We are a consumer brand and want a remote-controlled toy robot for children from four years up, made for us under contract.
It is a talking humanoid that moves about and shoots soft discs from its mouth; our last range had nothing at this price that did all three.

1. Volume is 100,000 a year. Factory cost is at most 11 US dollars, packed, without the handset.
2. It stands, arms down, in a window box 360 mm high, 215 mm wide and 140 mm deep inside, and weighs at most 850 g with batteries.
3. On a hard floor it goes forward, back and round corners. Its legs can be seen to stride, and it stays upright wherever it stops. Top speed is at least 0.12 m/s.
4. It obeys our infrared handset (940 nm, 38 kHz).
5. It talks, and records and replays speech. Eight buttons and a light are on the chest.
6. It holds at least eight soft discs and shoots at least one a second, each with at most 0.08 J. A child reloads it without tools.
7. Each arm swings from hanging to at least 100° forward and holds any position.
8. It runs on 6 V from ordinary shop batteries, for 30 minutes of driving.
9. It meets EN 71-1, EN 62115 and ASTM F963, including the 0.85 m drop. A finger or a jam in the disc feed meets at most 5 N.
10. It withstands a child's hand: 15 N at a hand or foot against the end of its travel, 9 N on the edge of an opened cover, 20 N from a thumb in the disc store, and 26 N on the face.
11. The body is white, with black, blue and orange details. Colours must not rub off.
12. Our contractor assembles by hand with screwdrivers, and must be able to test each working unit before it is closed in.

# The design

**What the brief comes down to**

At the 850 g limit the robot weighs 8.3 N. A hand at the fist, 100 mm from the shoulder, puts 15 × 0.1 = 1.5 N m on the arm's stop. The cost aim allows few motors, so each must do more than one job.

**Seeming to walk without balancing**

1. *Wheels in the shoes.* A true walker must carry its weight over one foot. With the feet 87 mm apart that takes 8.3 × 0.0435 = 0.36 N m at the hip, ten times what a cheap motor gives through the gears below, and a balance sensor too. Each shoe instead has a driven axle at the heel and idlers 61 mm before it. The sole clears the floor by 2 mm.

2. *Legs that the feet swing.* A crank in the pelvis would need a fourth motor. Hips and knees are free pivots instead, and the two feet run in turn. Each thigh swings ±10° and carries its foot 39.5 × sin 10° = 6.9 mm either way. A link 13 mm before hip and knee makes a parallelogram that keeps the shin upright. An acetal rocker sends one leg back as the other goes forward, so the torso stays between the feet.
   - The knee lies 7.5 mm behind the hip, so the legs differ by 2 × 7.5 × sin 10° = 2.6 mm at full stride. The robot waddles by 1.7°, which I accept.
   - A light spring takes the play out of each leg. A stronger one would load the pivots, whose friction the feet must overcome.

3. *Foot gearing.* A 130-size motor gives 0.7 N mm at 9,000 rpm. Four meshes give 4 × (32/12)³ = 75.9:1, so the wheel turns at 119 rpm. On tyres of 24.7 mm that is 0.15 m/s. Torque is 0.0007 × 75.9 × 0.9⁴ = 0.035 N m, or 2.8 N of push per foot. One mesh fewer would give 0.41 m/s, which nobody asked for, and only 1.2 N.

4. *Slip clutch.* A stalled motor could put 0.18 N m on the axle when a child holds the wheel. A spring-loaded ring of eight dogs slips at 0.07 N m. Both feet use the same gearbox, facing the same way, so one set of moulds serves.

**Nine discs in a head**

5. *The disc.* It is 38 mm across, so it does not fit in the 31.7 mm small-parts cylinder. It is 5 mm thick, so the mouth need only be 6.4 mm high and keeps out the 8.6 mm finger probe. Nine make an upright stack of 45 mm that starts level with the mouth. A stack in the chest would need a lift and would take the room of the buttons.

6. *One motor throws and feeds.* A silicone-tyred roller and an idler stand 36.5 mm apart and squeeze the disc by 1.5 mm. Even at the motor's free speed of 12,500 rpm the tyre runs at 15.7 m/s; a half-gram disc then has ½ × 0.0005 × 15.7² = 0.06 J. Fresh cells give about 6.4 V instead of 6, which makes it 0.07 J. The same shaft works the pusher through 99.6:1, which gives 1.5 discs a second.

7. *The spring pushes, the cam only draws back.* A crank pushing the disc directly could press with 0.26 N m / 11 mm = 24 N at stall. The spring gives 0.9 to 2.8 N, and if a jam holds the pusher back, the cam turns on.

**Arms without motors**

8. Two more geared motors would spend the cost aim on a movement that a child can make. Each arm turns on a spigot trapped between the torso halves. An O-ring, squeezed by about 0.3 mm, holds the pose. Lug and ribs stop the arm at 0 and 120°.

**Power and wiring**

9. *Four AAA cells* lie across the back. AA cells would need a bay about 62 mm high in a 65 mm hump that also holds the switch and the door's screw, and would add weight. The door's M2.5 screw is captive and enters a brass insert.

10. *Protection.* Reversed cells are blocked by ribs at the contacts and by a MOSFET. Each motor has its own resettable fuse, which trips at 0.7 A, under the 1 A of stall.

11. *Leads.* Each foot motor's pair passes through the 8 mm bore of its hip pivot and past the knee's axis, where it bends least. Head leads pass through the neck. Leads that cross the torso's seam have about 80 mm of slack, so they are plugged in with the back lying open.

**Shells, colour and material**

12. At 100,000 a year the plastic pieces are injection moulded. Colour is in the plastic, so each colour is a piece of its own and nothing is painted.
    - Shells are ABS, for the drop: 1.8 mm thick in torso and head, 1.6 mm in the limbs.
    - Gears, wheels and hip pivots are acetal, which runs well on steel and on ABS.
    - The visor is polycarbonate, with a black dye that passes 940 nm.
    - The chest arc is tinted clear SAN over two lamps.

13. Torso and head part into front and back, limbs into inner and outer halves. Screws enter from behind or from the inner side; only the thighs' enter from outside, under a glued plate. The torso's halves trap neck, shoulders and hips, so six screws join head, arms and legs to the body.

**What the moulds ask for**

- Walls draft from the seam, 2.5° on sculpted skins and 0.6° on most ribs and bosses.
- Notches where cavity and core shut on each other lean 4°.
- Most of the shells' screw bosses enter the facing tubes by 1.2 mm and align the halves.
- Contacts are stamped, pins are cut from wire, and knurled where they must grip, and discs are die cut.

**Order of assembly**

1. Build and run both foot gearboxes.
2. Lay gearbox, idlers, thigh, pivot and link in the inner shin; thread the lead; close the leg.
3. Close each arm round its fist.
4. Build the launcher on its deck and fire it.
5. Fit visor, receiver, microphone, launcher and ears; try receiver and microphone on a spare main board; close the head.
6. Fit arc, keys, key board and rocker in the torso front; contacts, switch, speaker and main board in the back.
7. Lay limbs and head in their seats, plug in the leads, run everything from a 6 V supply, drive the six screws.
8. Add cells, door, discs and lid; test.

For service, the six screws open the torso and each lead across its seam unplugs. Fists, trims, hip plates and belt are glued and stay on, so a thigh can't be reopened.

**Check against the brief**

- *Cost:* not costed; pieces, labour and packing must be priced against the 11 dollars before release. Three motors in all, hand-posed arms, one gearbox for both feet and no paint serve it.
- *Box:* met; about 322 high, 192 wide and 125 mm deep, in 360, 215 and 140.
- *Mass:* met by estimate, 686 g; to be weighed.
- *Speed:* met, 0.15 m/s with both feet running, against 0.12. Striding, with the feet in turn, is about half that.
- *Striding, turning and standing:* to be tested. Pivot and gear friction alone hold the stance in which it stops.
- *Handset, speech, eight buttons, light:* receiver, microphone, speaker and buttons are provided, but the two lamps and the boards' circuits and software aren't in the model yet; infrared range and sound to be tested.
- *Discs:* number and rate met, nine against eight and 1.5 a second against one. Energy comes to 0.07 J of the 0.08 allowed; motors and foam vary, so it has to be measured. The lid opens by a finger lip.
- *Arms:* range met, 120° against 100°; holding to be tested.
- *Battery life:* 6 V met. Two motors at 0.28 A and the electronics at 0.1 A need 0.33 Ah in 30 minutes, which a fresh AAA should give; to be tested.
- *Feed force:* missed. Feeding presses with 2.8 N at most, but a pusher that jams on its way back meets 24 N or more from the cam. Before release, the cam must draw it back through a second spring, which overcomes the first but yields below 5 N. A jam can hold the pusher anywhere in its 22 mm stroke, so this spring has to give as far and stay between 2.8 and 5 N all the way. The model below still lacks it; its rate, its room, its cost and its measured force in a jam are open.
- *Standards and drop:* to be tested. Many ribs and bosses in the sculpted shells are square at the root, and would crack first; they must be rounded, as others are by 0.5 mm, before the moulds are cut.
- *Hand loads:* to be tested as whole paths. Worked so far, against about 40 MPa for ABS: arm lug 23 MPa (103 N at 2.4 mm on 6 × 1.8 mm), hip stop pin 9 MPa (46 N at 1.9 mm on 4.7 mm), lid heel 18 MPa. Visor and deck are not worked, and must be before release.
- *Colours:* white, black, blue and orange met, all in the material itself; a rub test is still to be done.
- *Assembly:* partly met. 58 tapping screws hold it, and gearboxes, launcher and electronics run before they are closed in; but pins and wheels need a hand press, and there is some gluing and soldering. Question to the buyer, to be answered before release: may the contractor do this, or must these units come ready joined, at a higher price?

design.py (build123d, millimetres) builds the pieces and their assembly, and ends with product, the parts list, where each made piece names the folder of its shop programs. Its other words: bodies: what moves as one, the first standing still; joins: how the copies of a body hold; joints: a tree, each at 0 in the pose drawn; stops: copies that meet at the end of a range; loops: pins that close a linkage; couples: gears, screws, belts and cables; followers: pushed along until they touch; rolls: how it runs on the floor; springs: their two ends; cables: drawn only; order: each copy with the way it comes from, and how far; show: about six seconds of the product at work; along: threaded on before the wire is fixed; limbs: a latch, tab or flap that bends as part of its piece; yearly: how many are made in a year; spec: the ratings, loads, sizes and flows of such a product; drives: what moves each axis; tools: tool points with their payload. Part 1 of 4:

FILE: design.py
"""Talking, disc-shooting toy humanoid: moulded shells, two wheeled legs, posable arms and a launcher in the head."""

import math
from bisect import bisect
from functools import cache
from itertools import accumulate

from build123d import *

# The infrared handset that steers and fires it is a unit of its own and is left out


def spot(r, angle, about=(0, 0)):
    return about[0] + r * math.cos(math.radians(angle)), about[1] + r * math.sin(math.radians(angle))


def bearing(a, b):
    return math.degrees(math.atan2(b[1] - a[1], b[0] - a[0]))


def both(u, v):
    return (u, v), (-u, v)


def polygon(*points):
    return tuple((u, v, 0) for u, v in points)


def symmetric(half):
    """An outline from its right half, whose first and last points may lie on the middle."""
    return (*half, *((-p[0], *p[1:]) for p in half[::-1] if p[0]))


# ---- Skeleton. The robot faces -y; +x is its left.
LEG_X = 43.5  # middle of each leg
HIP = (9.5, 119)  # y, z
KNEE = (17, 79.5)
LEAN = 7  # the body leans forward over the hips
SHOULDER_X, SHOULDER_Z = 60, 78  # ball centre; z along the body, from the hips
HEAD = (-5, 152.5)  # head centre, along the body
STRIDE = 10  # swing of each thigh, either way
ARM_SWING = (0, 120)
RIGHT_ARM = 17
LID_SWING = 100

# ---- Moulding and screws
WALL = 1.8
DRAFT = 0.6
SKIN_DRAFT = 2.5  # sculpted walls lean in from their seam
SHUT = 4  # hidden notches and windows lean so far, because cavity and core shut on each other there
COVE, ROOT = 0.8, 0.5  # radii of inside corners between walls, and at the roots of ribs and bosses
GAP = 0.1  # between pieces that lie on each other
PLAY = 0.2  # running fits, on the diameter
GRIP = 0.05  # press fits, on the diameter
SPIGOT = 1.2  # each screw boss enters the tube that faces it
SEAT = 1.6  # what a screw's head bears on
LEAD = 0.4  # lead-in of sockets and pin holes
LARGE, SMALL, LONG, WASHER = (2.6, 8), (2.2, 6.5), (2.6, 10), (2.6, 6.5)  # tapping screws: diameter, length
PEG = 2.6  # glued pegs of the trims

# ---- Shin and shoe, about the leg's middle on the floor. Rows: z, front, back, half width, y of the widest place, fullness front and back
SHIN = ((-3, -55.5, 55, 33, -6, 2.6, 5), (9, -55, 54, 32.8, -6, 2.6, 5), (17, -52, 51.5, 32, -5, 2.6, 4.5), (24, -47.5, 48.5, 31.2, -1, 2.5, 3.7),
        (31, -42, 45, 30.8, 9, 2.2, 2.9), (36, -32, 43, 29.8, 12, 2.1, 2.6), (40, -22.5, 41, 28.5, 13, 2.3, 2.6), (51, -17.5, 34.5, 24.3, 11, 2.5, 2.7),
        (64, -13.5, 28.5, 20.6, 8, 2.7, 3), (86, -8.5, 28, 18, 9, 3, 3.2))
SHIN_WALL, TRIM_T = 1.6, 1.5
SOLE, SHIN_TOP = 2, 81.5
TOE_LINE = ((-64, 16.6, 0), (-50, 17.8), (-39, 18.2), (-32, 15.8), (-29, 10), (-28.3, 3.8, 0), (64, 3.8, 0))
TOE_CAP = (*TOE_LINE, (64, -1, 0), (-64, -1, 0))
TRIM = (*TOE_LINE, (64, 28, 0), (50, 23), (38, 15.5), (24, 11.5), (10, 12.8), (-3, 18), (-15, 27), (-25, 31.5, 0), (-33, 29.5), (-42, 26.3), (-49, 24.5), (-64, 23.5, 0))
TRIM_PEGS = ((-22, 14), (8, 8.5), (39, 9.5))
CUFF = ((-34, 42.5, 0), (-19, 38), (-7, 31.5), (4, 27.3), (14, 26, 0), (14, 29, 0), (52, 29, 0), (52, 84, 0), (-34, 84, 0))  # the shin stands over the instep
FAIRING = ((-16, 38.5, 0), (-5, 46.5), (8, 56.5), (20, 59), (32, 54, 0), (50, 50, 0), (50, 31, 0), (2, 31, 0))
KNEE_PAD = ((-22, 63, 0), (-14, 64), (-9, 68.5), (-4, 75), (-1.5, 85, 0), (-22, 85, 0))
TONGUE_LINE = polygon((-50, 33), (-26, 34.3), (-26, 37), (-50, 37))  # groove over the instep: its lower edge, from the side
TONGUE_EDGE = symmetric(((0, -33), (6, -32), (12, -29.2), (18, -24.1, 0), (24, -24.1, 0), (24, -45, 0)))  # and its upright upper wall, from above
ANKLE, ANKLE_D, ANKLE_X, ANKLE_LEAN, ANKLE_DIMPLE = (14, 34), 28, 33.6, 11, 5
KNEE_EAR_D, KNEE_EAR_X, KNEE_PIN_D, KNEE_PIN_X = 13, 21.5, 6, 15.5
KNEE_PIPS, KNEE_PIP_D, KNEE_PIP_X = tuple(spot(8.3, a, KNEE) for a in (-3, -90)), 4, 20.5  # behind and under each ear
TONGUE_X, TONGUE_R, TONGUE_DROP = 10.5, 20, 9.8  # the thigh's tongue between the ears
SHIN_SCREWS = ((-46, 10), (-7.5, 73), (43, 23.5), (20, 62))
HEEL_MOUTH = 15  # where the rim of the heel's screw well is cut blunt
LINK_ARM, LINK_T, LINK_W, LINK_EYE = 13, 5, 4, 14  # the link that keeps the shin upright, and the length of its lower eye
LINK_PIN, LINK_PIN_L, CRANK_PIN = 4, 32, 3  # its steel pins, through the shin and through the hip pivot's fork
LINK_TOP = spot(-LINK_ARM, LEAN)
LINK_FOOT = spot(-LINK_ARM, LEAN, KNEE)
LEG_SPRING_ARM, LEG_SPRING_D, LEG_SPRING_WIRE = 6, 5.5, 0.5  # pulls 4 N between link and thigh: neither has play, and the leg swings freely
ANCHOR = spot(-LEG_SPRING_ARM, LEAN, KNEE)  # its pin in the shin
HOOK, HOOK_R = (-4.6, 9.5), 2.5  # its eye on the hip pivot, before and under the axis: the two springs are shortest in mid-stride

# ---- Thigh, about the hip
THIGH = ((-39, -10, 20, 11, 5, 3, 3), (-31, -14.5, 22, 14.5, 4, 3, 3), (-18, -17.5, 21.5, 16, 2, 2.8, 2.8), (0, -18.5, 18.5, 16, 0, 2.6, 2.6),
         (9, -16.2, 16.2, 14.3, 0, 2.5, 2.5), (15, -10.8, 10.8, 10, 0, 2.3, 2.3), (18.4, -2.5, 2.5, 2.4, 0, 2, 2))
THIGH_END = -33.3
THIGH_KNEE = (KNEE[0] - HIP[0], KNEE[1] - HIP[1])
DRUM_D, DRUM_X = 35, 19.25  # the hub that enters the pelvis; its face runs on the bulkhead and keeps the leg from tilting
HIP_D, HIP_KEY, HIP_BORE = 17, 12, 8  # hollow pivot, its square neck, which stands on a corner, and a bore that passes a 2-way PH plug (7.3 over its corners)
CHEEK = (LINK_T / 2 + PLAY, LINK_T / 2 + 2.9)  # faces of each cheek of its fork, from the leg's middle
BULKHEAD, HIP_PAD = (22, 24), (20.7, 11)  # the pelvis wall that holds it; inner face and half height of its thicker band
ROCKER_ARM, ROCKER_PIN, ROCKER_X, ROCKER_T = 13, 4.6, 19.3, 3
THIGH_SCREWS = (spot(12.1, 55), spot(12.1, -55))  # under the hip plate
WIRE_COMB = (14, -19)  # holds the motor's wires behind the lower screw
HIP_PLATE = tuple((15.3 * math.cos(math.radians(a)), 15.8 * math.sin(math.radians(a)) - 1.3) for a in range(0, 360, 30))
HIP_PLATE_PEGS = ((-3, 5), (3, -2))

# ---- Gears and foot drive
MODULE, SHIFT, BACKLASH = 0.5, 0.35, 0.16
CLOSER = 0.1  # centres stand this much closer, because the gears float apart on their pins
MOTOR_TEETH, PINION_TEETH, WHEEL_TEETH = 8, 12, 32
FACE, STAGE = 2.2, 2.5  # width of a gear wheel, and the step from one to the next
AXLE_FACE, LAST_GEAR_L = 3.2, 6.4  # the last mesh is wider
SHAFT, PIN_L, AXLE_L, IDLER_AXLE_L = 2, 12, 51, 46
PIN_HOLE = SHAFT - GRIP / 2  # a pin's press fit in ABS, which bears less stretch than acetal
PIN_SOCKET = SHAFT + 0.15  # takes its free end in the facing plate, with room for the scatter of two mouldings
TYRE_D, TYRE_W, RIM_D, WHEEL_X = 24, 5, 20, 19.5
TYRE_STRETCH = 0.04  # Shore 80 A
IDLER_D, IDLER_X = 14, 12
AXLE, IDLER = (29, TYRE_D / 2), (-32, IDLER_D / 2)


def centres(pinion, wheel):
    return MODULE * ((pinion + wheel) / 2 + SHIFT) - CLOSER


MESH, FIRST_MESH = centres(PINION_TEETH, WHEEL_TEETH), centres(MOTOR_TEETH, WHEEL_TEETH)
GEAR_3 = spot(MESH, 160, AXLE)
GEAR_2 = spot(MESH, 180, GEAR_3)
GEAR_1 = spot(MESH, 120, GEAR_2)
FOOT_MOTOR = spot(FIRST_MESH, 45, GEAR_1)
FOOT_GEARS = (GEAR_1, GEAR_2, GEAR_3)
FOOT_RATIO = WHEEL_TEETH / MOTOR_TEETH * (WHEEL_TEETH / PINION_TEETH) ** 3
BOX_WALL, BOX_R = 1.5, 10.2
BOX_FLOOR, BOX_LID, FIRST_GEAR = -17.5, -3, -3.7  # inner faces of case and cover, and the first wheel's, across the shoe
PIN_Z, PIN_GRIP = tuple(-8.2 - 2.1 * k for k in range(3)), 2.8  # middles of the gears' pins, and the length on which the case grips each
BOX_SCREWS = ((-1.6, 8.9), (24, 30.3), (-8, 30.8))
BOX_MOUNTS, MOUNT_D, MOUNT_X = ((-10.3, 20), (33.5, 28)), 5, 22.5
MOTOR_D, MOTOR_FLATS, MOTOR_L, MOTOR_BOSS, MOTOR_SHAFT, MOTOR_TAGS = 20.1, 15.1, 25, 6.1, 9, 6.6  # 130 can
MOTOR_BACK = BOX_LID + BOX_WALL + MOTOR_L + PLAY  # where the shin backs it
CRADLE, CRADLE_GRIP = 10, 2.8  # the sleeve round the can, and how much of it grips

# ---- Slip clutch: a spring holds the loose axle gear on the dogs of a hub that is fast on the axle
CLUTCH_D, CLUTCH_WEB, HUB_D, GEAR_HUB, COLLAR_L = 11, 1.8, 4.4, 2.5, 3.5
CLUTCH_FLANGE = 2.4  # its rim stands out of the gear, and takes the gate
DOGS, DOG_CIRCLE, DOG, DOG_H = 8, 4.3, (2, 1.6), 0.55  # their flanks lie at 45 degrees
CLUTCH_SPRING_D, CLUTCH_SPRING_WIRE, CLUTCH_SPRING_L = 3.8, 0.6, 9.5
CLUTCH_TORQUE = 0.07  # N m: 12 N of the spring on greased flanks
AXLE_GEAR = FIRST_GEAR - 2 * STAGE - FACE - DOG_H - 0.25  # its face, with room to ride over the dogs
CLUTCH_FACE, COLLAR = AXLE_GEAR - CLUTCH_WEB, AXLE_GEAR + GEAR_HUB + CLUTCH_SPRING_L

# ---- Arm, about the shoulder ball. Rows: z, front, back, depth outside the seam, depth inside it
BALL_R, BALL_END, BALL_OUT = 20.8, -8.8, 21
ARM_SEAM = ((3, -22), (12, -54))  # x, z: the seam steps out between the ball and the forearm
UPPER_ARM = ((-9, -8, 14, 10, 6), (-22, -6, 16, 14, 6), (-34, -5.5, 17.5, 13, 7.5), (-44, -5.5, 17.5, 11, 8.5))
FOREARM = ((-31, -6, 18.5, 15.5, 7.8), (-46, -15.5, 22, 20.5, 11.7), (-60, -24.5, 18.5, 23, 13.2), (-72, -30.5, 11, 22.8, 13.2), (-85, -33, -1, 20, 10.5), (-98, -31, -11, 12, 6))
ELBOW = -34
GUARD = ((-36, -54, 0), (-24, -58), (-21.5, -68), (-21, -78), (-13, -87.5, 0), (10, -92, 0), (32, -92, 0), (32, ELBOW + 2, 0), (-36, ELBOW + 2, 0))
GUARD_LINE = polygon((-36, -55.5), (-12, -59), (-3, -80), (-4.1, -80.4), (-12.9, -60.1), (-36, -56.7))  # a groove carries the guard's edge round the inside
BICEPS_RIB = polygon((1.5, -12), (9.5, -12), (11, -36), (1.5, -36))
ARM_SCREWS = ((0, 14), (6, -46))
WRIST, WRIST_TILT, WRIST_CUT = (-15.8, -77.3), 40, 45  # middle of the wrist; the fist points forward, and the cuff is cut aslant
SHOULDER_D, FRICTION_RING = 17.1, (14, 2)  # spigot; O-ring bore and cord
SHOULDER_WALLS = (43.4, 46.6, 48.8, 50.6)  # the torso's two bearing walls
FLANGE_X, FLANGE_FLATS, LUG_R, LUG_W = 38.6, 11, 17, 6
LUG_TURN = LEAN + sum(ARM_SWING) / 2  # the flange's lug points straight down in mid-swing

# ---- Fist, about the wrist, along the hand. Rows of the palm: place, half width, depth outside the seam, depth inside it
PALM = ((-18, 4, 3, 3), (-16.5, 10.5, 7, 7), (-12, 14.6, 10, 10), (-2, 13.7, 11, 14), (6, 13.7, 9.8, 16), (13, 13, 8, 13), (17, 9.5, 5, 7.5), (18.5, 3.5, 2.5, 3))
THUMB = ((-9, 3, 9, 8), (-4, -0.5, 12, 17), (3, 0, 12.8, 20.5), (10, 0.5, 12.5, 20), (14, 2.5, 10.5, 16), (15.5, 4.5, 8.5, 9))
FINGER_W = 5.5
FINGER_OUTER = polygon((-3, 23), (9.6, 15.5), (10.6, 12), (7.5, 9), (-3, 9))
FINGER_INNER = polygon((-3, 23), (11, 16.5), (16, 11), (18, 3), (10, 0), (-3, 0))
FIST_PEGS = ((-7, -7), (-4, 8))

# ---- Torso, about the hips, along the body. Rows: z, half width, depth of the front, depth of the back, fullness
TORSO = ((-25.5, 4, 3, 3, 2.2), (-24.5, 17, 14, 13, 2.4), (-20, 25.5, 22.5, 21.5, 2.6), (-11, 30, 29, 27, 2.6), (0, 33.5, 33, 30, 2.4), (14, 36.3, 36.2, 31, 2.2),
         (22, 33.8, 36.8, 29.5, 2.1), (28, 34.3, 39, 29.5, 2), (39, 40.3, 45, 31.5, 2), (53, 45, 49.5, 33, 2), (76, 47, 50.5, 34, 2.05), (90, 46, 47.3, 33, 2.1),
         (98, 42.5, 40.3, 29.5, 2.2), (102, 31.5, 29, 24, 2.1), (104, 12, 11, 10, 2))
NECK_D, NECK_TOP, NAPE_D = 50, 106.2, 40
NECK_TONGUE, NECK_DEPTH = 12, (8, 13)  # the head's keyed tongue: half width; depth before and behind its seam
COLLAR_D, COLLAR_BEAD = 46, 44.3  # round the shoulders, and where their bead begins
TORSO_SCREWS = {(35, 93): 11, (35.5, 49): 13, (12, -15.5): 11}  # and their twins; how far before the seam each pair of bosses meets
KEYS, KEY_CIRCLE, KEY_RISE = (0, 60), 18, 1.4
KEY_ANGLES = tuple(90 + k * 360 / 7 for k in range(-3, 4))
BIG_KEY_D, ROUND_KEY_D, ARC_KEY = 17.6, 10.6, (14.2, 21.2, 18.5)  # arc keys: inner and outer radius, half angle
KEY_FRAME, KEY_WEB = (25.5, 28), (32.5, 33.5)  # radii; depths before the seam
KEY_BOARD, MAT_T, DOME_H, BOARD_T = 27.5, 0.8, 3.2, 1.6
PILL_D, PILL_T, KEY_TRAVEL = 3.5, 0.5, 0.7  # the carbon pill under each dome
MAT_PEGS = tuple(spot(KEY_FRAME[1] - 1.1, a) for a in (90, 210, 330))
KEY_BOARD_SCREWS = ((31, 62), (-31, 62), (0, 29))
ARC, ARC_R, ARC_W, ARC_SPAN = (0, 57.8), 37.3, 7.6, 63.5
LAMPS = tuple(spot(ARC_R, 90 + a, ARC) for a in (-26, 26))
ARC_PEGS, ARC_SLOT = tuple(spot(ARC_R, 90 + a, ARC) for a in (-52, 0, 52)), 0.6  # the outer two stand in slots, so much longer than wide
ARC_BACK = symmetric(((0, -38.8), (7, -39.5), (14, -40.7, 0), (20, -39, 0), (20, -30, 0)))  # from above: the top of the arc and of its seat end blunt here
CHEST_PANEL = ((23.3, 57.4, 0), (22, 48.8), (16.6, 39.4), (8.3, 35, 0), (11.5, 26, 0), (24, 27.2, 0), (52, 27.8, 0), (52, 57.4, 0))
BELT = symmetric(((0, 24, 0), (11, 27), (24, 28.7), (41, 29.3, 0), (41, 21.8, 0), (24, 21), (16, 19.2), (11.8, 15), (10.4, 5.5), (6.4, -0.2), (0, -2)))
BUCKLE = symmetric(((5.9, 16.2, 0), (5.8, 9.6), (3.6, 4.7), (0, 3.4)))
BELT_T, BELT_BACK = 1.4, (21.8, 29.3)
BELT_PEGS = both(18, 24)

# ---- The back, all of it
PACK, PACK_DEPTH = (31.5, 33, 98), 48  # half width, bottom, top
CELL_D, CELL_L, CELL_PITCH, CELL_DEPTH = 10.3, 44.3, 11, 40.9  # AAA, IEC R03
CELL_Z = tuple(69.3 + (k - 1.5) * CELL_PITCH for k in range(4))
BAY = (25, CELL_Z[0] - 5.8, CELL_Z[3] + 5.8)
BAY_FLOOR, DOOR_T, DOOR_SCREW, DOOR_TAB_X = 35.6, 1.6, (14, 41), 14
CAPTIVE, CAPTIVE_HEAD, CAPTIVE_WAIST = (2.5, 8), (5, 2), (1.8, 5)  # the door's M2.5 screw, its head and its waist: diameter, length
RETAINER, INSERT = (5.5, 2, 0.4), (3.5, 4)  # the washer that keeps it in the door: outside, bore, thickness; its brass insert
DOOR_BOSS_D, DOOR_SEAT, DOOR_BOSS = 8.2, PACK_DEPTH - 2.2, PACK_DEPTH - 3.6  # depths of the head's seat and of the boss under it
INSERT_TOP = DOOR_SEAT - CAPTIVE_WAIST[1] + GAP
CONTACT_T, CONTACT_H, CONTACT_TAG, CONTACT_BARB = 0.4, 10.4, (3, 6), 0.2
CELL_SPRING_D, CELL_SPRING_WIRE = 4, 0.4  # bears within the 4.3 flat of the minus pole, IEC R03
CELL_SPRING_L = 2 * (BAY[0] - CONTACT_T) - CELL_L
SWITCH, SWITCH_DEPTH, SWITCH_EARS, SWITCH_TRAVEL = (-11, 40), 39.5, 7.5, 3
MAIN_BOARD, MAIN_BOARD_SIZE, MAIN_BOARD_DEPTH, MAIN_BOARD_HOLES = (0, 68), (58, 54), 26, (20, 19)
PH, XH = 2, 2.5  # pitches of the JST sockets, for 2 A and for 3 A
SOCKETS = {"right foot": (-11.4, -22.3, 2, PH), "speaker": (-3.8, -22.3, 2, PH), "left foot": (3.8, -22.3, 2, PH), "supply": (12, -22.3, 2, XH),
           "receiver": (-9, 22, 3, PH), "microphone": (0, 22, 2, PH), "launcher": (8, 22, 2, PH), "keys": (-21, 6, 4, PH)}  # on the main board: x, y, pins, pitch
KEY_SOCKET, BOARD_HOLE, BOARD_R = (0, 31.8, 4, PH), 2.5, 3
FENCE, BIGHT = (31.4, 32.4, 58, 84), (9, -7, 48, 82)  # ribs that keep the leads' slack off the seam: x, x, z, z; the slack's two strands and where it turns: y, y, z, z
SPEAKER, SPEAKER_D, SPEAKER_H, SPEAKER_DEPTH, CLAMP_SPAN = (0, 6), 36, 5.5, 18, 23

# ---- Head, about its middle. Rows: x, bottom, top, depth of the face, depth of the back, fullness
HEAD_ROWS = ((0, -45.8, 44.5, 55, 50, 2.3), (12, -45.1, 43.8, 54, 49.2, 2.3), (24, -42.8, 41.6, 50.8, 46.4, 2.25), (36, -39, 38.1, 44.7, 41.2, 2.15), (45, -34.6, 34.2, 38, 35.6, 2.1), (54, -29, 29, 29.6, 29.2, 2))
HEAD_X = 50.4  # the flats under the ears
VISOR = symmetric(((0, 35.2), (11, 36), (18.5, 37.4), (23, 38.8, 0), (31.3, 35), (39.3, 25.8), (43.7, 14), (45, 3), (43, -10), (37, -18.3), (27, -23), (13, -26), (0, -26.9)))
HORN = ((22, -26), (26.8, -16.3), (36, -28.5), (36, -32), (22, -32))  # blunts the window's rim beside the brow
TEMPLE = ((-37.5, 12, 0), (-35, 16), (-32.4, 21), (-29.4, 26), (-26, 30.3), (-22.2, 34), (-18.6, 37.2, 0), (-18.6, 40, 0), (-42, 40, 0), (-42, 12, 0))  # and down each side
VISOR_LAND = symmetric(((0, -33), (6, -32), (11, -30), (15, -27.3), (18.5, -23.5), (22, -17.6, 0), (22, -10, 0)))  # from above: the visor's top edge ends blunt here
VISOR_SIDE = ((-31.8, 15, 0), (-30.9, 21), (-28.2, 26), (-24.6, 30.3), (-21, 33, 0), (-10, 33, 0), (-10, 15, 0))  # from the side: and its side edges here
MOUTH = (22.7, -9.4, -3)  # half width, bottom, top
SMILE = ((-23, -10.4, 0), (-12, -13.2), (0, -14.2), (12, -13.2), (23, -10.4, 0))
MIC, MIC_D, MIC_DEPTH = (0, -30.8), 4, 38
RECEIVER, RECEIVER_SIZE, RECEIVER_DEPTH = (0, 14), (6, 7, 4), 48.5
HEAD_SCREWS, HEAD_MEET = (*both(33, -31.5), *both(42.8, 26.5)), 10  # their bosses meet so far before the seam
HEAD_MOUTHS = (19.5, 17.2)  # where the rims of the lower and upper wells are cut blunt
VISOR_SCREWS, VISOR_FOOT = both(12, -33), 27
VISOR_BACK, VISOR_PROP = 13, (27.5, 29.5, 31.5, 36.6)  # where its upper rims end, and the props behind them
CROWN_TOP, CROWN_RADII = 51.8, (60, 65)
LID = symmetric(((0, -29.5), (13, -26.3), (23, -16.5), (27.3, -3), (27.1, 10), (26, 21.5), (24.6, 31), (23.2, 35.2), (20.5, 37, 0)))
LID_SEAT = symmetric(((0, -31.5), (14, -28), (24.8, -17.5), (29.3, 0), (28.2, 12), (25, 25), (17, 34), (0, 36.5)))
LID_HINGE, KNUCKLE_D, KNUCKLE_W, LID_PIN_L = (41, 34), 4.6, 22, 30
KNUCKLE_UNDER, KNUCKLE_OVER = ((-18, 11), (-11, 6.4), (-5, 2.2), (-2.2, -0.6)), ((1.7, 1.5), (-4, 5.6), (-11, 9.6), (-18, 12.5))  # its arm, about the hinge
HEEL, HEEL_TURN, HEEL_T = 4.5, -25, 2.2  # stops the open lid
LID_CATCH, CATCH_W, CATCH_T, CATCH_WINDOW = (-25, 36.1), 5.8, 1.2, (3.2, 2.4)  # y of its front, z of its window's sill
BARB, CATCH_GAP = 0.6, 0.2  # how far the head's barb stands in the window, and its ledge before it
CATCH_ROOT, CATCH_FLEX = 45, 6  # where it bends, and how far
EAR_R, EAR_CAP_R, EAR_X, EAR_TIP = 30.2, 19, 10, 15.4  # the last two from the head's flat
EAR_GROOVES, EAR_PITCH, EAR_GRILLE = 7, 3.9, 14  # a rib runs down the grille's middle
EAR_GATE = (1.2 - EAR_CAP_R, 0)  # on the cap's rim
EAR_HOOK = (6, 12)  # half sizes of the notch that holds each ring

# ---- Launcher
DISC_D, DISC_HOLE, DISC_T, DISCS = 38, 14, 5, 9
DECK, ROOF, PLATE = -9, -3.2, 1.6  # the disc's floor and ceiling, and how thick they are
CHANNEL, MAGAZINE_TOP = DISC_D / 2 + 0.6, 45
NIP, SQUEEZE = -19, 1.5
ROLLER = ((DISC_D - SQUEEZE + TYRE_D) / 2, NIP)
GUIDE_ROLLER = (-(DISC_D - SQUEEZE + IDLER_D) / 2, NIP)
ROLLER_TYRE, ROLLER_FLANGE = (18.6, 22.8), 1  # Shore 80 A, as moulded; stretched on the rim it is TYRE_D across, and grips with 0.5 MPa against 0.27 at full speed
FEED_TEETH, CAM_TEETH = 56, 64
FEED_RATIO = WHEEL_TEETH / MOTOR_TEETH * FEED_TEETH / PINION_TEETH * CAM_TEETH / PINION_TEETH
CAM, CAM_JOURNAL, CAM_THROW, CAM_PIN, CAM_PIN_H = (0, 8), 5.2, 11, 4, 2.7  # the stroke takes the disc's middle past the nip
FEED_2 = spot(centres(PINION_TEETH, CAM_TEETH), -62, CAM)
FEED_MESH, FEED_SPAN = centres(PINION_TEETH, FEED_TEETH), math.dist(FEED_2, ROLLER)
FEED_1 = spot(FEED_MESH, bearing(FEED_2, ROLLER) + math.degrees(math.acos((FEED_MESH ** 2 + FEED_SPAN ** 2 - FIRST_MESH ** 2) / (2 * FEED_MESH * FEED_SPAN))), FEED_2)
FEED_TOP, FEED_FLOOR = -15.6, -21.3  # top of the upper gears, and the cover under them
FEED_PINS = FEED_FLOOR - 3.2 + PIN_L / 2  # middles of their pins, which are pressed into the cover
PUSHER_W, PUSHER_L, PUSHER_NOSE = 8, 20, CHANNEL + 1.5  # drawn back, it stands clear of the magazine's bore
PUSHER_BAR = CAM[1] + CAM_THROW + CAM_PIN / 2  # the face that the cam's pin bears on: the cam only draws the pusher back, and its spring feeds the disc with 0.9 to 2.8 N
PUSHER_SPRING, PUSHER_SPRING_D, PUSHER_SPRING_WIRE, PUSHER_SPRING_Z = ((-22.3, -27), (-22.3, 36)), 5, 0.45, -16.5  # pegs on the deck and on the pusher
DECK_SCREWS, DECK_PLAY = ((-29.5, -8), (27, 14), (23.3, -34.5)), 0.15  # their pilots stand far apart, and have more room
MOTOR_SCREW, MOTOR_TOP = (19.6, -14), ROOF + PLATE + MOTOR_L
LAUNCHER_SCREWS, LAUNCHER_LUG = both(43, 3.5), 20
HEAD_LEDGE, VISOR_LEDGE = (39, 2), (14, 45)  # the launcher stands on these: x of the edge, and height of the tip over the seam


# ======== Shaping tools. A view turns (across, up, height over the seam) into a point.
def FRONT(u, v, h): return Vector(u, -h, v)
def REAR(u, v, h): return Vector(u, h, v)
def OUT(u, v, h): return Vector(h, u, v)
def IN(u, v, h): return Vector(-h, u, v)
def UP(u, v, h): return Vector(u, v, h)
def DOWN(u, v, h): return Vector(u, v, -h)


def even(rows, count):
    """Rows at even steps, on curves that pass through the given ones and never overshoot them."""
    steps = [math.hypot(b[0] - a[0], max(abs(v - u) for u, v in zip(a[1:4], b[1:4]))) for a, b in zip(rows, rows[1:])]
    rates = [[(v - u) / h for u, v in zip(a, b)] for a, b, h in zip(rows, rows[1:], steps)]
    slopes = [rates[0], *([2 * p * q / (p + q) if p * q > 0 else 0 for p, q in zip(a, b)] for a, b in zip(rates, rates[1:])), rates[-1]]
    ends, out = [0, *accumulate(steps)], []
    for i in range(count):
        s = i * ends[-1] / (count - 1)
        k = min(bisect(ends, s), len(steps)) - 1
        t, h = (s - ends[k]) / steps[k], steps[k]
        out.append([(1 + 2 * t) * (1 - t) ** 2 * a + t * (1 - t) ** 2 * h * p + t * t * (3 - 2 * t) * b + t * t * (t - 1) * h * q
                    for a, b, p, q in zip(rows[k], rows[k + 1], slopes[k], slopes[k + 1])])
    return out


def arch(row, count=14):
    """Points of one half section: at height v it spans u0 to u1 and stands `high` over the seam at `crest`; n0 and n1 say how full its flanks are (2: an ellipse). It runs one point past the seam."""
    v, u0, u1, high, crest, n0, n1 = row
    slope, fine, points = math.tan(math.radians(SKIN_DRAFT)), [], []
    for k in range(201):
        t = k * math.pi / 200
        half, n = (u0 - crest, n0) if k < 100 else (u1 - crest, n1)
        r = (abs(math.cos(t)) ** n + abs(math.sin(t)) ** n) ** (-1 / n)
        h = high * r * math.sin(t)
        fine.append((crest + (half - math.copysign(slope * h, half)) * r * abs(math.cos(t)), h))
    run = [0, *accumulate(math.dist(a, b) for a, b in zip(fine, fine[1:]))]
    for k in range(count + 1):
        s = run[-1] * k / count
        i = min(bisect(run, s), 200) - 1
        points.append([a + (b - a) * (s - run[i]) / (run[i + 1] - run[i]) for a, b in zip(fine[i], fine[i + 1])])
    past = [(u + 2 * way * slope * h, -h) for (u, h), way in ((points[1], -1), (points[-2], 1))]
    return [(u, v, h) for u, h in (past[0], *points, past[1])]


@cache
def skin(view, rows, grow=0.0, count=24):
    """A smooth half body lofted through rows, its surface moved out by grow (in, if negative)."""
    grid = [[view(*p) for p in arch(row)] for row in even(rows, count)]
    last, wide, wires = count - 1, len(grid[0]) - 1, []

    def normal(i, j):
        return (grid[min(i + 1, last)][j] - grid[max(i - 1, 0)][j]).cross(grid[i][min(j + 1, wide)] - grid[i][max(j - 1, 0)]).normalized()

    out = grow * math.copysign(1, normal(count // 2, wide // 2).dot(view(0, 0, 1) - view(0, 0, 0)))
    for i, line in enumerate(grid):
        points = [p + normal(i, j) * out for j, p in enumerate(line)]
        if i in (0, last):  # the end sections stay flat
            square = (line[wide // 2] - line[0]).cross(line[wide] - line[0]).normalized()
            level = sum(p.dot(square) for p in points) / len(points)
            points = [p + square * (level - p.dot(square)) for p in points]
        wires.append(Wire([Edge.make_spline(points, parameters=list(range(wide + 1))), Edge.make_line(points[-1], points[0])]))
    return Solid.make_loft(wires)


def prism(view, outline, h0, h1, grow=0.0, draft=DRAFT):
    """An outline, grown by `grow` at h0 and drawn up to h1, where it is smaller by its draft (larger, if negative). Points (u, v) lie on curves; (u, v, 0) is a corner."""
    flat = [Vector(p[0], p[1]) for p in outline]
    count = len(flat)
    turn = math.copysign(1, sum(flat[k - 1].cross(flat[k]).Z for k in range(count)))
    sides = [(flat[(k + 1) % count] - flat[k]).normalized().cross(Vector(0, 0, turn)) for k in range(count)]
    mitres = [(sides[k - 1] + sides[k]) / (1 + sides[k - 1].dot(sides[k])) for k in range(count)]
    corners, rims = [k for k in range(count) if len(outline[k]) == 3], []
    for h, by in ((h0, grow), (h1, grow - (h1 - h0) * math.tan(math.radians(draft)))):
        points, edges = [view((p + m * by).X, (p + m * by).Y, h) for p, m in zip(flat, mitres)], []
        for a, b in zip(corners, corners[1:] + [corners[0] + count]) if corners else [(0, count)]:
            run = [points[k % count] for k in range(a, b + 1)]
            steps = [0, *accumulate((flat[(k + 1) % count] - flat[k % count]).length for k in range(a, b))]
            edges.append(Edge.make_line(*run) if len(run) == 2 else Edge.make_spline(run if corners else run[:-1], periodic=not corners, parameters=steps))
        rims.append(edges)
    walls = [Face(Wire.make_polygon([a @ 0, a @ 1, b @ 1, b @ 0])) if a.geom_type == GeomType.LINE else Face.make_surface_from_curves(a, b) for a, b in zip(*rims)]
    return Solid(Shell([*walls, *(Face(Wire(edges)) for edges in rims)]))


def slab(view, u0, u1, v0, v1, h0, h1, draft=DRAFT):
    """A drafted block or rib."""
    return prism(view, polygon((u0, v0), (u1, v0), (u1, v1), (u0, v1)), h0, h1, draft=draft)


def post(view, at, d, h0, h1, draft=DRAFT):
    """A round pin, boss or hole of diameter d at h0, drafted like a prism."""
    plane = Plane(view(*at, h0), z_dir=view(*at, h1) - view(*at, h0))
    if not draft:
        return Solid.make_cylinder(d / 2, abs(h1 - h0), plane)
    return Solid.make_cone(d / 2, d / 2 - (h1 - h0) * math.tan(math.radians(draft)), abs(h1 - h0), plane)


def behind(view, h=0.0):
    """All that lies behind the seam."""
    return slab(view, -150, 150, -150, 250, h - 90, h, draft=0)


def boss(view, at, screw, tip=-SPIGOT, root=60):
    """A screw boss, cored down to the wall at 0.8 of the screw's diameter."""
    return post(view, at, 2 * screw[0], tip, root, -DRAFT) - post(view, at, round(0.8 * screw[0], 1), tip, root)


def tube(view, at, d, bore, tip, root=60):
    """A hollow post that rises from the wall to `tip`."""
    return post(view, at, d, tip, root, -DRAFT) - post(view, at, bore, tip, root)


def well_tube(view, at, screw, tip=0.0):
    """The tube round a screw well."""
    return post(view, at, 2 * screw[0] + 3.6, tip, 60, -DRAFT)


def well(view, at, screw, tip=0.0):
    """The well that a screw's head lies in."""
    return post(view, at, 2 * screw[0] + 0.4, tip + SPIGOT + SEAT, 62, -DRAFT)


def well_mouth(view, at, toward, h):
    """Where a well leaves a steep skin, its feather edge is cut back to a land at h."""
    return post(view, spot(1.5, toward, at), 2 * LARGE[0], h, 62, -DRAFT)


def lead_in(view, at, d, h):
    """The chamfer of a hole of diameter d that begins at h."""
    return post(view, at, d + 2 * LEAD, h, h + LEAD + 0.2, 45)


def well_floor(view, at, screw, tip=0.0, play=PLAY):
    """The socket for the facing boss, the screw's hole and the socket's lead-in."""
    return [post(view, at, 2 * screw[0] + play, tip - 1, tip + SPIGOT, 0), post(view, at, screw[0] + 0.3, tip, tip + SPIGOT + SEAT + 1, 0), lead_in(view, at, 2 * screw[0] + play, tip)]


def pilot_pads(view, places, h):
    """Pads on a gear plate whose face lies at h; the other plate's bosses enter them and set the centres."""
    return [post(view, at, 2 * SMALL[0] + 2.8, h, h + SPIGOT + SEAT) for at in places]


def pilot_sockets(view, places, h, play=GAP):
    return [cut for at in places for cut in well_floor(view, at, SMALL, h, play)]


def ledge(view, u0, u1, top, tip, seat):
    """A rib with a lead-in at its tip, on which a plate stands at the height seat."""
    top -= (seat - tip - 1) * math.tan(math.radians(DRAFT))
    return slab(view, u0, u1, top - 1.3, top, tip + 1, 60, -DRAFT) + slab(view, u0 + 0.3, u1 - 0.3, top - 1, top - 0.3, tip, tip + 1, -math.degrees(math.atan(0.3)))


def roots(piece, z, way=1):
    """The edges at which walls and bosses rise from a plate's face at z (hang from it, if way is -1)."""
    rising = [face for face in piece.faces() if way * (face.center().Z - z) > 0.05]
    return [edge for face in rising for edge in face.edges() if all(abs((edge @ t).Z - z) < 0.001 for t in (0, 0.4, 1))]


def mirrored(piece):
    with BuildPart() as other:
        add(mirror(piece, Plane.YZ, mode=Mode.PRIVATE))
    return other.part


def turned(*profile):
    """A body of revolution about z, from (radius, z) corners."""
    with BuildPart() as body:
        with BuildSketch(Plane.XZ):
            Polygon(*profile, align=None)
        revolve(axis=Axis.Z)
    return body.part


# ======== Shin and shoe
def shin_skin(view, grow=0.0):
    return skin(view, SHIN, grow, 28)


def shin_openings(view):
    """Notches in the seam: for the thigh's tongue, the drive wheels and the idlers."""
    front, back, low, high = KNEE[0] - TONGUE_R - 0.6, KNEE[0] + 8.5, SHIN_TOP - 12, SHIN_TOP + 8
    return [prism(view, polygon((front + 2.6, low), (back, low), (back, high), (front, high), (front, SHIN_TOP - 3)), TONGUE_X + 0.3, -2, draft=SHUT),
            slab(view, AXLE[0] - 11.7, AXLE[0] + 9.7, SOLE - GAP, SOLE + 3, WHEEL_X + TYRE_W + 2, -2, SHUT),
            slab(view, IDLER[0] - 7, IDLER[0] + 7, SOLE - GAP, SOLE + 3, IDLER_X + TYRE_W + 0.3, -2, SHUT)]


def trim_holes(view):
    return [post(view, at, PEG + PLAY, 25, 40, 0) for at in TRIM_PEGS]


def motor_socket(view):
    """Takes the boss on the motor's back. Every half has one, as both gearboxes face the same way"""
    return tube(view, FOOT_MOTOR, MOTOR_BOSS + 2.8, MOTOR_BOSS + 0.3, MOTOR_BACK)


def shin_half(view, posts):
    """What both halves share: the shell with its panels and knee ear, and the seats of gearbox, motor, idler axle, link pin and anchor pin."""
    sockets = [(KNEE, KNEE_PIN_D + PLAY, TONGUE_X + 0.15), (LINK_FOOT, LINK_PIN + GAP, TONGUE_X + 0.15), (ANCHOR, SHAFT + GAP, TONGUE_X + 0.15), (FOOT_MOTOR, MOTOR_BOSS + 0.3, MOTOR_BACK),
               (IDLER, SHAFT + PLAY + 0.1, IDLER_X + TYRE_W + 0.3), *((at, MOUNT_D + PLAY, MOUNT_X - 3) for at in BOX_MOUNTS)]
    with BuildPart() as room:
        add(shin_skin(view, -SHIN_WALL))
        add(slab(view, -70, 70, SOLE + SHIN_WALL, SHIN_TOP - SHIN_WALL, -2, 45), mode=Mode.INTERSECT)
        fillet(room.edges(Select.NEW).filter_by(GeomType.BSPLINE), COVE)
        add([*posts, post(view, KNEE, KNEE_EAR_D - 1, TONGUE_X, 40, -DRAFT), tube(view, IDLER, 5, SHAFT + PLAY + 0.1, IDLER_X + TYRE_W + 0.3),
             slab(view, IDLER[0] - 1.5, IDLER[0] + 1.5, SOLE, IDLER[1] - 1.6, IDLER_X + TYRE_W + 0.3, 40, -DRAFT)], mode=Mode.SUBTRACT)
        add([tube(view, at, MOUNT_D + 2.8, MOUNT_D - 1.4, MOUNT_X - 3) for at in BOX_MOUNTS], mode=Mode.SUBTRACT)
        add([motor_socket(view), post(view, LINK_FOOT, LINK_PIN + 4, TONGUE_X, 40, -DRAFT), post(view, spot(-1, LEAN, ANCHOR), SHAFT + 4, TONGUE_X, 40, -DRAFT)], mode=Mode.SUBTRACT)
    with BuildPart() as half:
        add(shin_skin(view))
        for outline, rise in ((TOE_CAP, TRIM_T), (CUFF, 0.7), (FAIRING, 1.4), (KNEE_PAD, 1.5)):
            add(shin_skin(view, rise) & prism(view, outline, -1, 45))
        add((prism(view, TONGUE_LINE, -1, 45, draft=-DRAFT) & prism(UP, TONGUE_EDGE, 30, 40, draft=0)) - shin_skin(view, -0.4), mode=Mode.SUBTRACT)
        add(slab(view, -70, 70, SOLE, SHIN_TOP, 0, 45), mode=Mode.INTERSECT)
        add(post(view, KNEE, KNEE_EAR_D + 1, TONGUE_X - 1, KNEE_EAR_X, 3))
        add([post(view, at, KNEE_PIP_D + 0.3, TONGUE_X + 1, KNEE_PIP_X, 1) for at in KNEE_PIPS])
        add(room.part, mode=Mode.SUBTRACT)
        add(shin_openings(view), mode=Mode.SUBTRACT)
        add([post(view, at, d + GAP, TONGUE_X, LINK_PIN_L / 2 + PLAY, 0) for at, d in ((LINK_FOOT, LINK_PIN), (ANCHOR, SHAFT))], mode=Mode.SUBTRACT)
        add(post(view, KNEE, KNEE_PIN_D + PLAY, TONGUE_X, KNEE_EAR_X - SHIN_WALL), mode=Mode.SUBTRACT)
        add([post(view, at, MOUNT_D + PLAY, MOUNT_X - 4, MOUNT_X) for at in BOX_MOUNTS], mode=Mode.SUBTRACT)
        add([lead_in(view, *socket) for socket in sockets], mode=Mode.SUBTRACT)
        add(trim_holes(view), mode=Mode.SUBTRACT)
    return half.part


def past_ankle(h=0.0):
    """All that lies outside the ankle disc's face, which leans with the shin."""
    return slab(lambda u, v, w: OUT(u, v, w - (v - ANKLE[1]) * math.tan(math.radians(ANKLE_LEAN))), -10, 40, 10, 60, ANKLE_X + h, 60, 0)


@cache
def make_left_shin_outer():
    bosses = [boss(OUT, at, LARGE) for at in SHIN_SCREWS]
    with BuildPart() as disc:
        add(post(OUT, ANKLE, ANKLE_D + 1.5, 21, 40, 5) - past_ankle())
        fillet(disc.edges().sort_by(Axis.X)[-1], 1.5)
        add((post(OUT, ANKLE, 17, 30, 40, -4) - post(OUT, ANKLE, 14.2, 30, 40, 4)) & past_ankle(-0.6), mode=Mode.SUBTRACT)
        add(post(OUT, ANKLE, ANKLE_DIMPLE, 30, 40, -4) & past_ankle(-0.5), mode=Mode.SUBTRACT)
        add(shin_skin(OUT, -0.8), mode=Mode.SUBTRACT)
    with BuildPart() as shin:
        add(shin_half(OUT, bosses))
        add(disc.part)
        add([boss(OUT, at, LARGE, root=1) for at in SHIN_SCREWS])
        add(post(OUT, ANKLE, ANKLE_D - 3, 21, 40, 4) - past_ankle(-2) - motor_socket(OUT), mode=Mode.SUBTRACT)
    return shin.part


@cache
def make_left_shin_inner():
    with BuildPart() as shin:
        add(shin_half(IN, [well_tube(IN, at, LARGE) for at in SHIN_SCREWS]))
        add([well(IN, at, LARGE) for at in SHIN_SCREWS], mode=Mode.SUBTRACT)
        add(well_mouth(IN, SHIN_SCREWS[2], 25, HEEL_MOUTH), mode=Mode.SUBTRACT)
        add([cut for at in SHIN_SCREWS for cut in well_floor(IN, at, LARGE)], mode=Mode.SUBTRACT)
    return shin.part


def make_right_shin_outer():
    return mirrored(make_left_shin_outer())


def make_right_shin_inner():
    return mirrored(make_left_shin_inner())


@cache
def make_left_shoe_trim():
    with BuildPart() as trim:
        add(shin_skin(OUT, TRIM_T))
        add(prism(OUT, TRIM, 0, 45, -GAP, -DRAFT), mode=Mode.INTERSECT)
        add(shin_skin(OUT, GAP) - [post(OUT, at, PEG - 0.1, 26.5, 40, -0.6) for at in TRIM_PEGS], mode=Mode.SUBTRACT)
    return trim.part


def make_right_shoe_trim():
    return mirrored(make_left_shoe_trim())


# ======== Thigh and hip
def thigh_tongue(view, grow=0.0):
    """The flat tongue at the knee."""
    y, z = THIGH_KNEE
    low = z - TONGUE_DROP
    outline = ((*spot(TONGUE_R, 156, THIGH_KNEE), 0), spot(TONGUE_R, 180, THIGH_KNEE), (*spot(TONGUE_R, 196, THIGH_KNEE), 0), (y - 15, low, 0), (y + 3, low, 0),
               (*spot(7.6, -30, THIGH_KNEE), 0), (y + 7.6, z + 9 - grow, 0), (y - 14, z + 9 - grow, 0))
    return prism(view, outline, -1, TONGUE_X + grow, grow)


def tongue_notch(view):
    """For the wires."""
    y, z = THIGH_KNEE
    return slab(view, y - 6, y + 2, z - TONGUE_DROP - 1.5, z - TONGUE_DROP + 2.5, -1, 3, 1)


def knee_slots(view):
    """The link's lower pin and the spring's pin pass the tongue here; the ends of the link pin's slot are the knee's stops."""
    with BuildPart() as slot:
        with BuildSketch(Plane(view(0, 0, 5), x_dir=(0, 1, 0), z_dir=(1, 0, 0))):
            for arm, d, turn in ((LINK_ARM, LINK_PIN, STRIDE - 0.7), (LEG_SPRING_ARM, SHAFT, STRIDE + 1)):
                with BuildLine():
                    swing = CenterArc(THIGH_KNEE, arm, 180 + LEAN - turn, 2 * turn)
                SlotArc(swing, d + 0.5)
        extrude(amount=7, dir=view(0, 0, 1))
    return slot.part


def thigh_half(view, posts, drum=False):
    with BuildPart() as room:
        add(skin(view, THIGH, -SHIN_WALL))
        add(slab(view, -30, 30, THIGH_END + SHIN_WALL, 30, -1, 30), mode=Mode.INTERSECT)
        add(post(view, THIGH_KNEE, KNEE_EAR_D + 2 + 2 * SHIN_WALL, TONGUE_X - SHIN_WALL - 0.2, 30, -DRAFT), mode=Mode.SUBTRACT)
        add(thigh_tongue(view, -SHIN_WALL))
        add(slab(view, THIGH_KNEE[0] - TONGUE_R + 2.6, THIGH_KNEE[0], THIGH_END - 1.5, THIGH_END + 4, -1, LINK_T / 2 + 1))  # the link's way
        if drum:
            with BuildPart():
                add(post(view, (0, 0), DRUM_D - 2 * SHIN_WALL, 4, DRUM_X - SHIN_WALL, 1))
                fillet(edges().sort_by(Axis.X)[0], COVE)
        add(posts, mode=Mode.SUBTRACT)
    with BuildPart() as half:
        add(skin(view, THIGH))
        add(slab(view, -30, 30, THIGH_END, 30, -1, 30), mode=Mode.INTERSECT)
        add(post(view, THIGH_KNEE, KNEE_EAR_D + 2, TONGUE_X - 0.2, 30, -DRAFT), mode=Mode.SUBTRACT)
        add([thigh_tongue(view), post(view, THIGH_KNEE, KNEE_PIN_D, TONGUE_X - 1, KNEE_PIN_X)])
        if drum:
            add(post(view, (0, 0), DRUM_D + 0.2, 4, DRUM_X, 1))
        add(behind(view), mode=Mode.SUBTRACT)
        add(room.part, mode=Mode.SUBTRACT)
        add([knee_slots(view), tongue_notch(view), post(view, THIGH_KNEE, KNEE_PIN_D - 2.8, 5, KNEE_PIN_X - 1.5)], mode=Mode.SUBTRACT)
    return half.part


@cache
def make_left_thigh_outer():
    with BuildPart() as thigh:
        add(thigh_half(OUT, [well_tube(OUT, at, SMALL) for at in THIGH_SCREWS]))
        add([well(OUT, at, SMALL) for at in THIGH_SCREWS], mode=Mode.SUBTRACT)
        add([cut for at in THIGH_SCREWS for cut in well_floor(OUT, at, SMALL)], mode=Mode.SUBTRACT)
        add([post(OUT, at, PEG + GAP, 10, 20, 0) for at in HIP_PLATE_PEGS], mode=Mode.SUBTRACT)
    return thigh.part


def hip_journal(h):
    """The pivot's diameter at h from the leg's middle: it tapers with its sleeve's draft."""
    return HIP_D + 2 * (DRUM_X - h) * math.tan(math.radians(DRAFT))

@cache
def make_left_thigh_inner():
    (y, z), face = WIRE_COMB, CHEEK[1] + GAP
    sleeve = post(IN, (0, 0), HIP_D + 3.8, face, 30, -1)
    comb = slab(IN, y - 3.5, y + 10, z - 0.5, z + 0.5, 0, 30, -DRAFT) - slab(IN, y - 0.65, y + 0.65, z - 2, z + 2, -1, 2.6)
    with BuildPart() as thigh:
        add(thigh_half(IN, [sleeve, comb, *(boss(IN, at, SMALL) for at in THIGH_SCREWS)], drum=True))
        add([boss(IN, at, SMALL, root=1) for at in THIGH_SCREWS])
        add(post(IN, spot(-ROCKER_ARM, LEAN), ROCKER_PIN + 0.15, DRUM_X - 0.5, LEG_X - ROCKER_X + 2.5))  # works the rocker
        add([post(IN, (0, 0), hip_journal(3) + PLAY, 3, 21), lead_in(IN, (0, 0), hip_journal(face), face)], mode=Mode.SUBTRACT)
    return thigh.part


def make_right_thigh_outer():
    return mirrored(make_left_thigh_outer())


def make_right_thigh_inner():
    return mirrored(make_left_thigh_inner())


@cache
def make_left_hip_plate():
    with BuildPart() as plate:
        add(skin(OUT, THIGH, 1.3))
        add(prism(OUT, HIP_PLATE, 0, 25), mode=Mode.INTERSECT)
        add(skin(OUT, THIGH, GAP) - [post(OUT, at, PEG, 12.5, 25, 0) for at in HIP_PLATE_PEGS], mode=Mode.SUBTRACT)
    return plate.part


def make_right_hip_plate():
    return mirrored(make_left_hip_plate())


def hip_bores():
    """The wires' way through the hip pivot, the hole of the link's pin and the spring's eyes."""
    end, r = HIP_PAD[0] - LEG_X - 2, HIP_BORE / 2
    return [turned((0, end), (r, end), (r + 0.1, 1 - DRUM_X), (r + 1.4, 3 - DRUM_X), (r + 1.6, CHEEK[1]), (0, CHEEK[1])),
            post(UP, (-LINK_ARM, 0), CRANK_PIN - GRIP, -CHEEK[1], CHEEK[1], 0), lead_in(DOWN, (-LINK_ARM, 0), CRANK_PIN - 0.3, -CHEEK[1]),
            *(post(UP, (HOOK[0], way * HOOK[1]), SHAFT, -1.2, CHEEK[1], 0) for way in (1, -1))]


def make_hip_pivot():  # along z, which points to the thigh; with an eye on each side it fits both legs
    neck, hub = (HIP_PAD[0] - LEG_X - 0.05, BULKHEAD[1] - LEG_X + 0.15), HIP_D / 2 - 1
    with BuildPart() as pivot:
        add(turned((0, neck[1]), (HIP_D / 2, neck[1]), (hip_journal(CHEEK[1]) / 2, -CHEEK[1]), (HIP_D / 2 + 1.1, -CHEEK[1]), (HIP_D / 2 + 1.1, -CHEEK[0]), (hub, -CHEEK[0]), (hub, CHEEK[1]), (0, CHEEK[1])))
        for z in (-CHEEK[1], CHEEK[0]):  # the fork's cheeks
            with BuildSketch(Plane.XY.offset(z)):
                eye = CRANK_PIN / 2 + 1.3
                Polygon(*(spot(hub - 0.5, a) for a in (-112, 112)), *(spot(eye, a, (-LINK_ARM, 0)) for a in (112, -112)), align=None)
                with Locations((-LINK_ARM, 0)):
                    Circle(eye)
            extrude(amount=CHEEK[1] - CHEEK[0])
        add([slab(view, HOOK[0] - HOOK_R, HOOK[0] + HOOK_R, -1.15, 1.15, 0, HOOK[1] + HOOK_R) for view in (FRONT, REAR)])
        with BuildSketch(Plane.XY.offset(neck[0])):  # the neck that the pelvis clamps
            Rectangle(HIP_KEY, HIP_KEY, rotation=45)
            Circle(HIP_D / 2 - 0.3, mode=Mode.INTERSECT)
        extrude(amount=neck[1] - neck[0])
        add(turned((0, neck[0] - 1.8), (HIP_D / 2 - 0.5, neck[0] - 1.8), (HIP_D / 2, neck[0] - 1.3), (HIP_D / 2, neck[0]), (0, neck[0])))
        add(hip_bores(), mode=Mode.SUBTRACT)
    return pivot.part


def make_leg_link():
    length = math.dist(HIP, KNEE)
    with BuildPart() as link:
        with BuildSketch():
            Circle(CRANK_PIN / 2 + 1.7)
            Rectangle(length, LINK_W, align=(Align.MIN, Align.CENTER))
        extrude(amount=LINK_T / 2, both=True, taper=DRAFT)
        add([post(view, (length, 0), LINK_PIN + 3.6, 0, LINK_EYE / 2) for view in (UP, DOWN)])
        for x, d in ((0, CRANK_PIN), (length, LINK_PIN)):
            with Locations((x, 0)):
                Hole((d + PLAY) / 2)
        add([lead_in(view, (length, 0), LINK_PIN + PLAY, -LINK_EYE / 2) for view in (UP, DOWN)], mode=Mode.SUBTRACT)
    return link.part


def leg_spring_ends():
    """About the hip: from under the pivot's eye to the top of the anchor pin."""
    eye, pin = spot(HOOK[1] + HOOK_R, LEAN - 90, spot(HOOK[0], LEAN)), (ANCHOR[0] - HIP[0], ANCHOR[1] - HIP[1])
    return spot(0.15, bearing(eye, pin), eye), spot(SHAFT / 2 + 0.3, bearing(pin, eye), pin)


def make_leg_spring():  # its hooks are left out
    return coil(LEG_SPRING_D, LEG_SPRING_WIRE, math.dist(*leg_spring_ends()))


def make_rocker():  # sends one leg back as the other goes forward
    with BuildPart() as rocker:
        with BuildSketch():
            SlotOverall(2 * ROCKER_X + 4, ROCKER_PIN + 8)
            Circle(LARGE[0] + PLAY / 2, mode=Mode.SUBTRACT)
            for turn in (0, 180):  # forks, flared to each side of their waist
                fork = [(ROCKER_X + x, ROCKER_PIN / 2 + y) for x, y in ((-3.4, 0.6), (0, 0.05), (3, 0.55))]
                Polygon(*((x, -y) for x, y in fork), *fork[::-1], align=None, rotation=turn, mode=Mode.SUBTRACT)
            with Locations(*both(9.3, 0)):
                SlotOverall(7, 4.6, mode=Mode.SUBTRACT)
        extrude(amount=ROCKER_T)
    return rocker.part


# ======== Gears, wheels and foot gearbox, all greased
def teeth(count):
    """Involute teeth, one of them on +x. Pinions are shifted out; wheels have round roots."""
    shift = SHIFT if count < 17 else 0
    pitch, angle = MODULE * count / 2, math.radians(20)
    base, root, tip = pitch * math.cos(angle), pitch - MODULE * (1.25 - shift if shift else 1.35), pitch + MODULE * (1 + shift) - (0.1 if shift else 0)
    foot, thick = max(base, pitch - MODULE * (1 - shift)), MODULE * (math.pi / 2 + 2 * shift * math.tan(angle)) - BACKLASH / 2

    def half(r):
        roll = math.acos(min(base / r, 1))
        return math.degrees(thick / 2 / pitch + math.tan(angle) - angle - math.tan(roll) + roll)

    edges = []
    for k in range(count):
        at, step = 360 * k / count, 360 / count
        edges += [Edge.make_three_point_arc(*(spot(r, at + way * half(r)) for r in (foot, (foot + tip) / 2, tip))) for way in (-1, 1)]
        edges.append(Edge.make_line(spot(tip, at - half(tip)), spot(tip, at + half(tip))))
        ends = at + half(foot), at + step - half(foot)
        if shift:
            edges += [*(Edge.make_line(spot(root, a), spot(foot, a)) for a in ends), Edge.make_line(*(spot(root, a) for a in ends))]
        else:
            edges.append(Edge.make_three_point_arc(spot(foot, ends[0]), spot(root, at + step / 2), spot(foot, ends[1])))
    return Face(Wire(edges))


def meshed(driver, count, phase, follower, follower_count):
    """The angle at which a follower's teeth lie in its driver's gaps."""
    way = bearing(driver, follower)
    return way + 180 + 180 / follower_count - (phase - way) * count / follower_count


def compound_gear(count, length=2 * STAGE):
    with BuildPart() as gear:
        extrude(teeth(count), FACE, (0, 0, -1))
        extrude(teeth(PINION_TEETH), length, (0, 0, -1))
        Hole((SHAFT + PLAY) / 2)
    return gear.part


def make_compound_gear():
    return compound_gear(WHEEL_TEETH)


def make_last_gear():
    return compound_gear(WHEEL_TEETH, LAST_GEAR_L)


def make_motor_pinion():
    with BuildPart() as pinion:
        extrude(teeth(MOTOR_TEETH), STAGE + 0.3, (0, 0, -1))
        Hole((SHAFT - GRIP) / 2)
    return pinion.part


def dogs(z, grow=0.0):
    """The clutch's ring of dogs, standing on z."""
    along, across = (size / 2 + grow for size in DOG)
    return [Rot(0, 0, 360 * k / DOGS) * slab(UP, DOG_CIRCLE - along, DOG_CIRCLE + along, -across, across, z, z + DOG_H + grow, 45) for k in range(DOGS)]


def make_axle_gear():  # loose on the axle, with pockets for the dogs
    with BuildPart() as gear:
        extrude(teeth(WHEEL_TEETH), AXLE_FACE, (0, 0, -1))
        add(post(UP, (0, 0), HUB_D, 0, GEAR_HUB, 0))
        add([post(DOWN, (0, 0), CLUTCH_D + PLAY, CLUTCH_WEB, AXLE_FACE, 0), *dogs(-CLUTCH_WEB, 0.03)], mode=Mode.SUBTRACT)
        Hole((SHAFT + PLAY) / 2)
    return gear.part


def make_clutch_hub():
    length = CLUTCH_FACE - BOX_FLOOR - PLAY
    with BuildPart() as hub:
        add([post(DOWN, (0, 0), CLUTCH_D, 0, CLUTCH_FLANGE, 0), post(DOWN, (0, 0), HUB_D, 0, length), *dogs(0)])
        Hole((SHAFT - GRIP) / 2)
        add(lead_in(DOWN, (0, 0), SHAFT - 0.2, 0), mode=Mode.SUBTRACT)
    return hub.part


def make_clutch_spring():
    return coil(CLUTCH_SPRING_D, CLUTCH_SPRING_WIRE, CLUTCH_SPRING_L)


def make_clutch_collar():  # pressed on the axle behind the spring
    with BuildPart() as collar:
        add(post(UP, (0, 0), HUB_D, 0, COLLAR_L))
        Hole((SHAFT - GRIP) / 2)
        add(lead_in(UP, (0, 0), SHAFT - 0.2, 0), mode=Mode.SUBTRACT)
    return collar.part


def dished_wheel(d):
    """Hub, web and rim, from z = 0 to the tyre's width."""
    return turned((1 - GRIP / 2, 0), (d / 2, 0), (d / 2, TYRE_W), (d / 2 - 1.3, TYRE_W), (d / 2 - 1.4, 1.5), (2.7, 1.5), (2.6, TYRE_W), (1.3, TYRE_W), (1 - GRIP / 2, TYRE_W - 0.4))


def make_drive_wheel():
    with BuildPart() as wheel:
        add(dished_wheel(RIM_D))
        add(post(DOWN, (0, 0), RIM_D + 2, 0, 1, 0) - post(DOWN, (0, 0), SHAFT - GRIP, 0, 1, 0))  # the tyre's flange
    return wheel.part


def make_idler_wheel():
    with BuildPart() as wheel:
        add(dished_wheel(IDLER_D))
    return wheel.part


def make_tyre():  # as moulded; on its rim it is 0.7 larger
    with BuildPart() as tyre:
        Cylinder(TYRE_D / 2, TYRE_W, align=(Align.CENTER, Align.CENTER, Align.MIN))
        fillet(tyre.edges().filter_by(GeomType.CIRCLE), 0.6)
        Hole(RIM_D / 2 * (1 - TYRE_STRETCH))
    return tyre.part


def steel_pin(length, d=SHAFT):
    with BuildPart() as pin:
        Cylinder(d / 2, length)
        chamfer(pin.edges().filter_by(GeomType.CIRCLE), 0.2)
    return pin.part


def make_drive_axle():  # knurled under the clutch's hub and collar and the wheels
    return steel_pin(AXLE_L)


def make_idler_axle():  # knurled under the wheels
    return steel_pin(IDLER_AXLE_L)


def make_pivot_pin():
    return steel_pin(PIN_L)


def make_link_pin():
    return steel_pin(LINK_PIN_L, LINK_PIN)


def make_anchor_pin():
    return steel_pin(LINK_PIN_L)


def make_crank_pin():  # knurled in the cheek that it enters last
    return steel_pin(2 * CHEEK[1], CRANK_PIN)


def box_outline(radius, lugs=True):
    with BuildSketch() as outline:
        Polygon(AXLE, FOOT_MOTOR, GEAR_1, GEAR_2, align=None)
        offset(amount=radius)
        if lugs:
            with Locations(*BOX_SCREWS):
                Circle(SMALL[0] + 0.6)
    return outline.sketch


def box_ears():
    """The flat ears whose posts stand in the shin's sockets."""
    with BuildSketch() as ears:
        for at, root in zip(BOX_MOUNTS, (GEAR_1, AXLE)):
            SlotCenterPoint(spot(5, bearing(at, root), at), at, MOUNT_D + 3.2)
    return ears.sketch


def motor_outline(grow=0.0):
    with BuildSketch() as outline:
        Circle(MOTOR_D / 2 + grow)
        Rectangle(MOTOR_D + 9, MOTOR_FLATS + 2 * grow, mode=Mode.INTERSECT)
    return outline.sketch


def motor_cradle():
    """A sleeve that grips the can, from the face that the motor seats on."""
    with BuildPart() as cradle:
        extrude(motor_outline(1.7), CRADLE, taper=1)
        extrude(motor_outline(-GRIP / 2), CRADLE_GRIP, mode=Mode.SUBTRACT)
        extrude(Pos(0, 0, CRADLE) * motor_outline(0.16), CRADLE_GRIP - CRADLE, taper=1, mode=Mode.SUBTRACT)  # lead-in
        extrude(motor_outline(1.8 + COVE), -ROOT)  # its foot lies in the plate
        fillet(roots(cradle.part, 0), COVE)
    return cradle.part
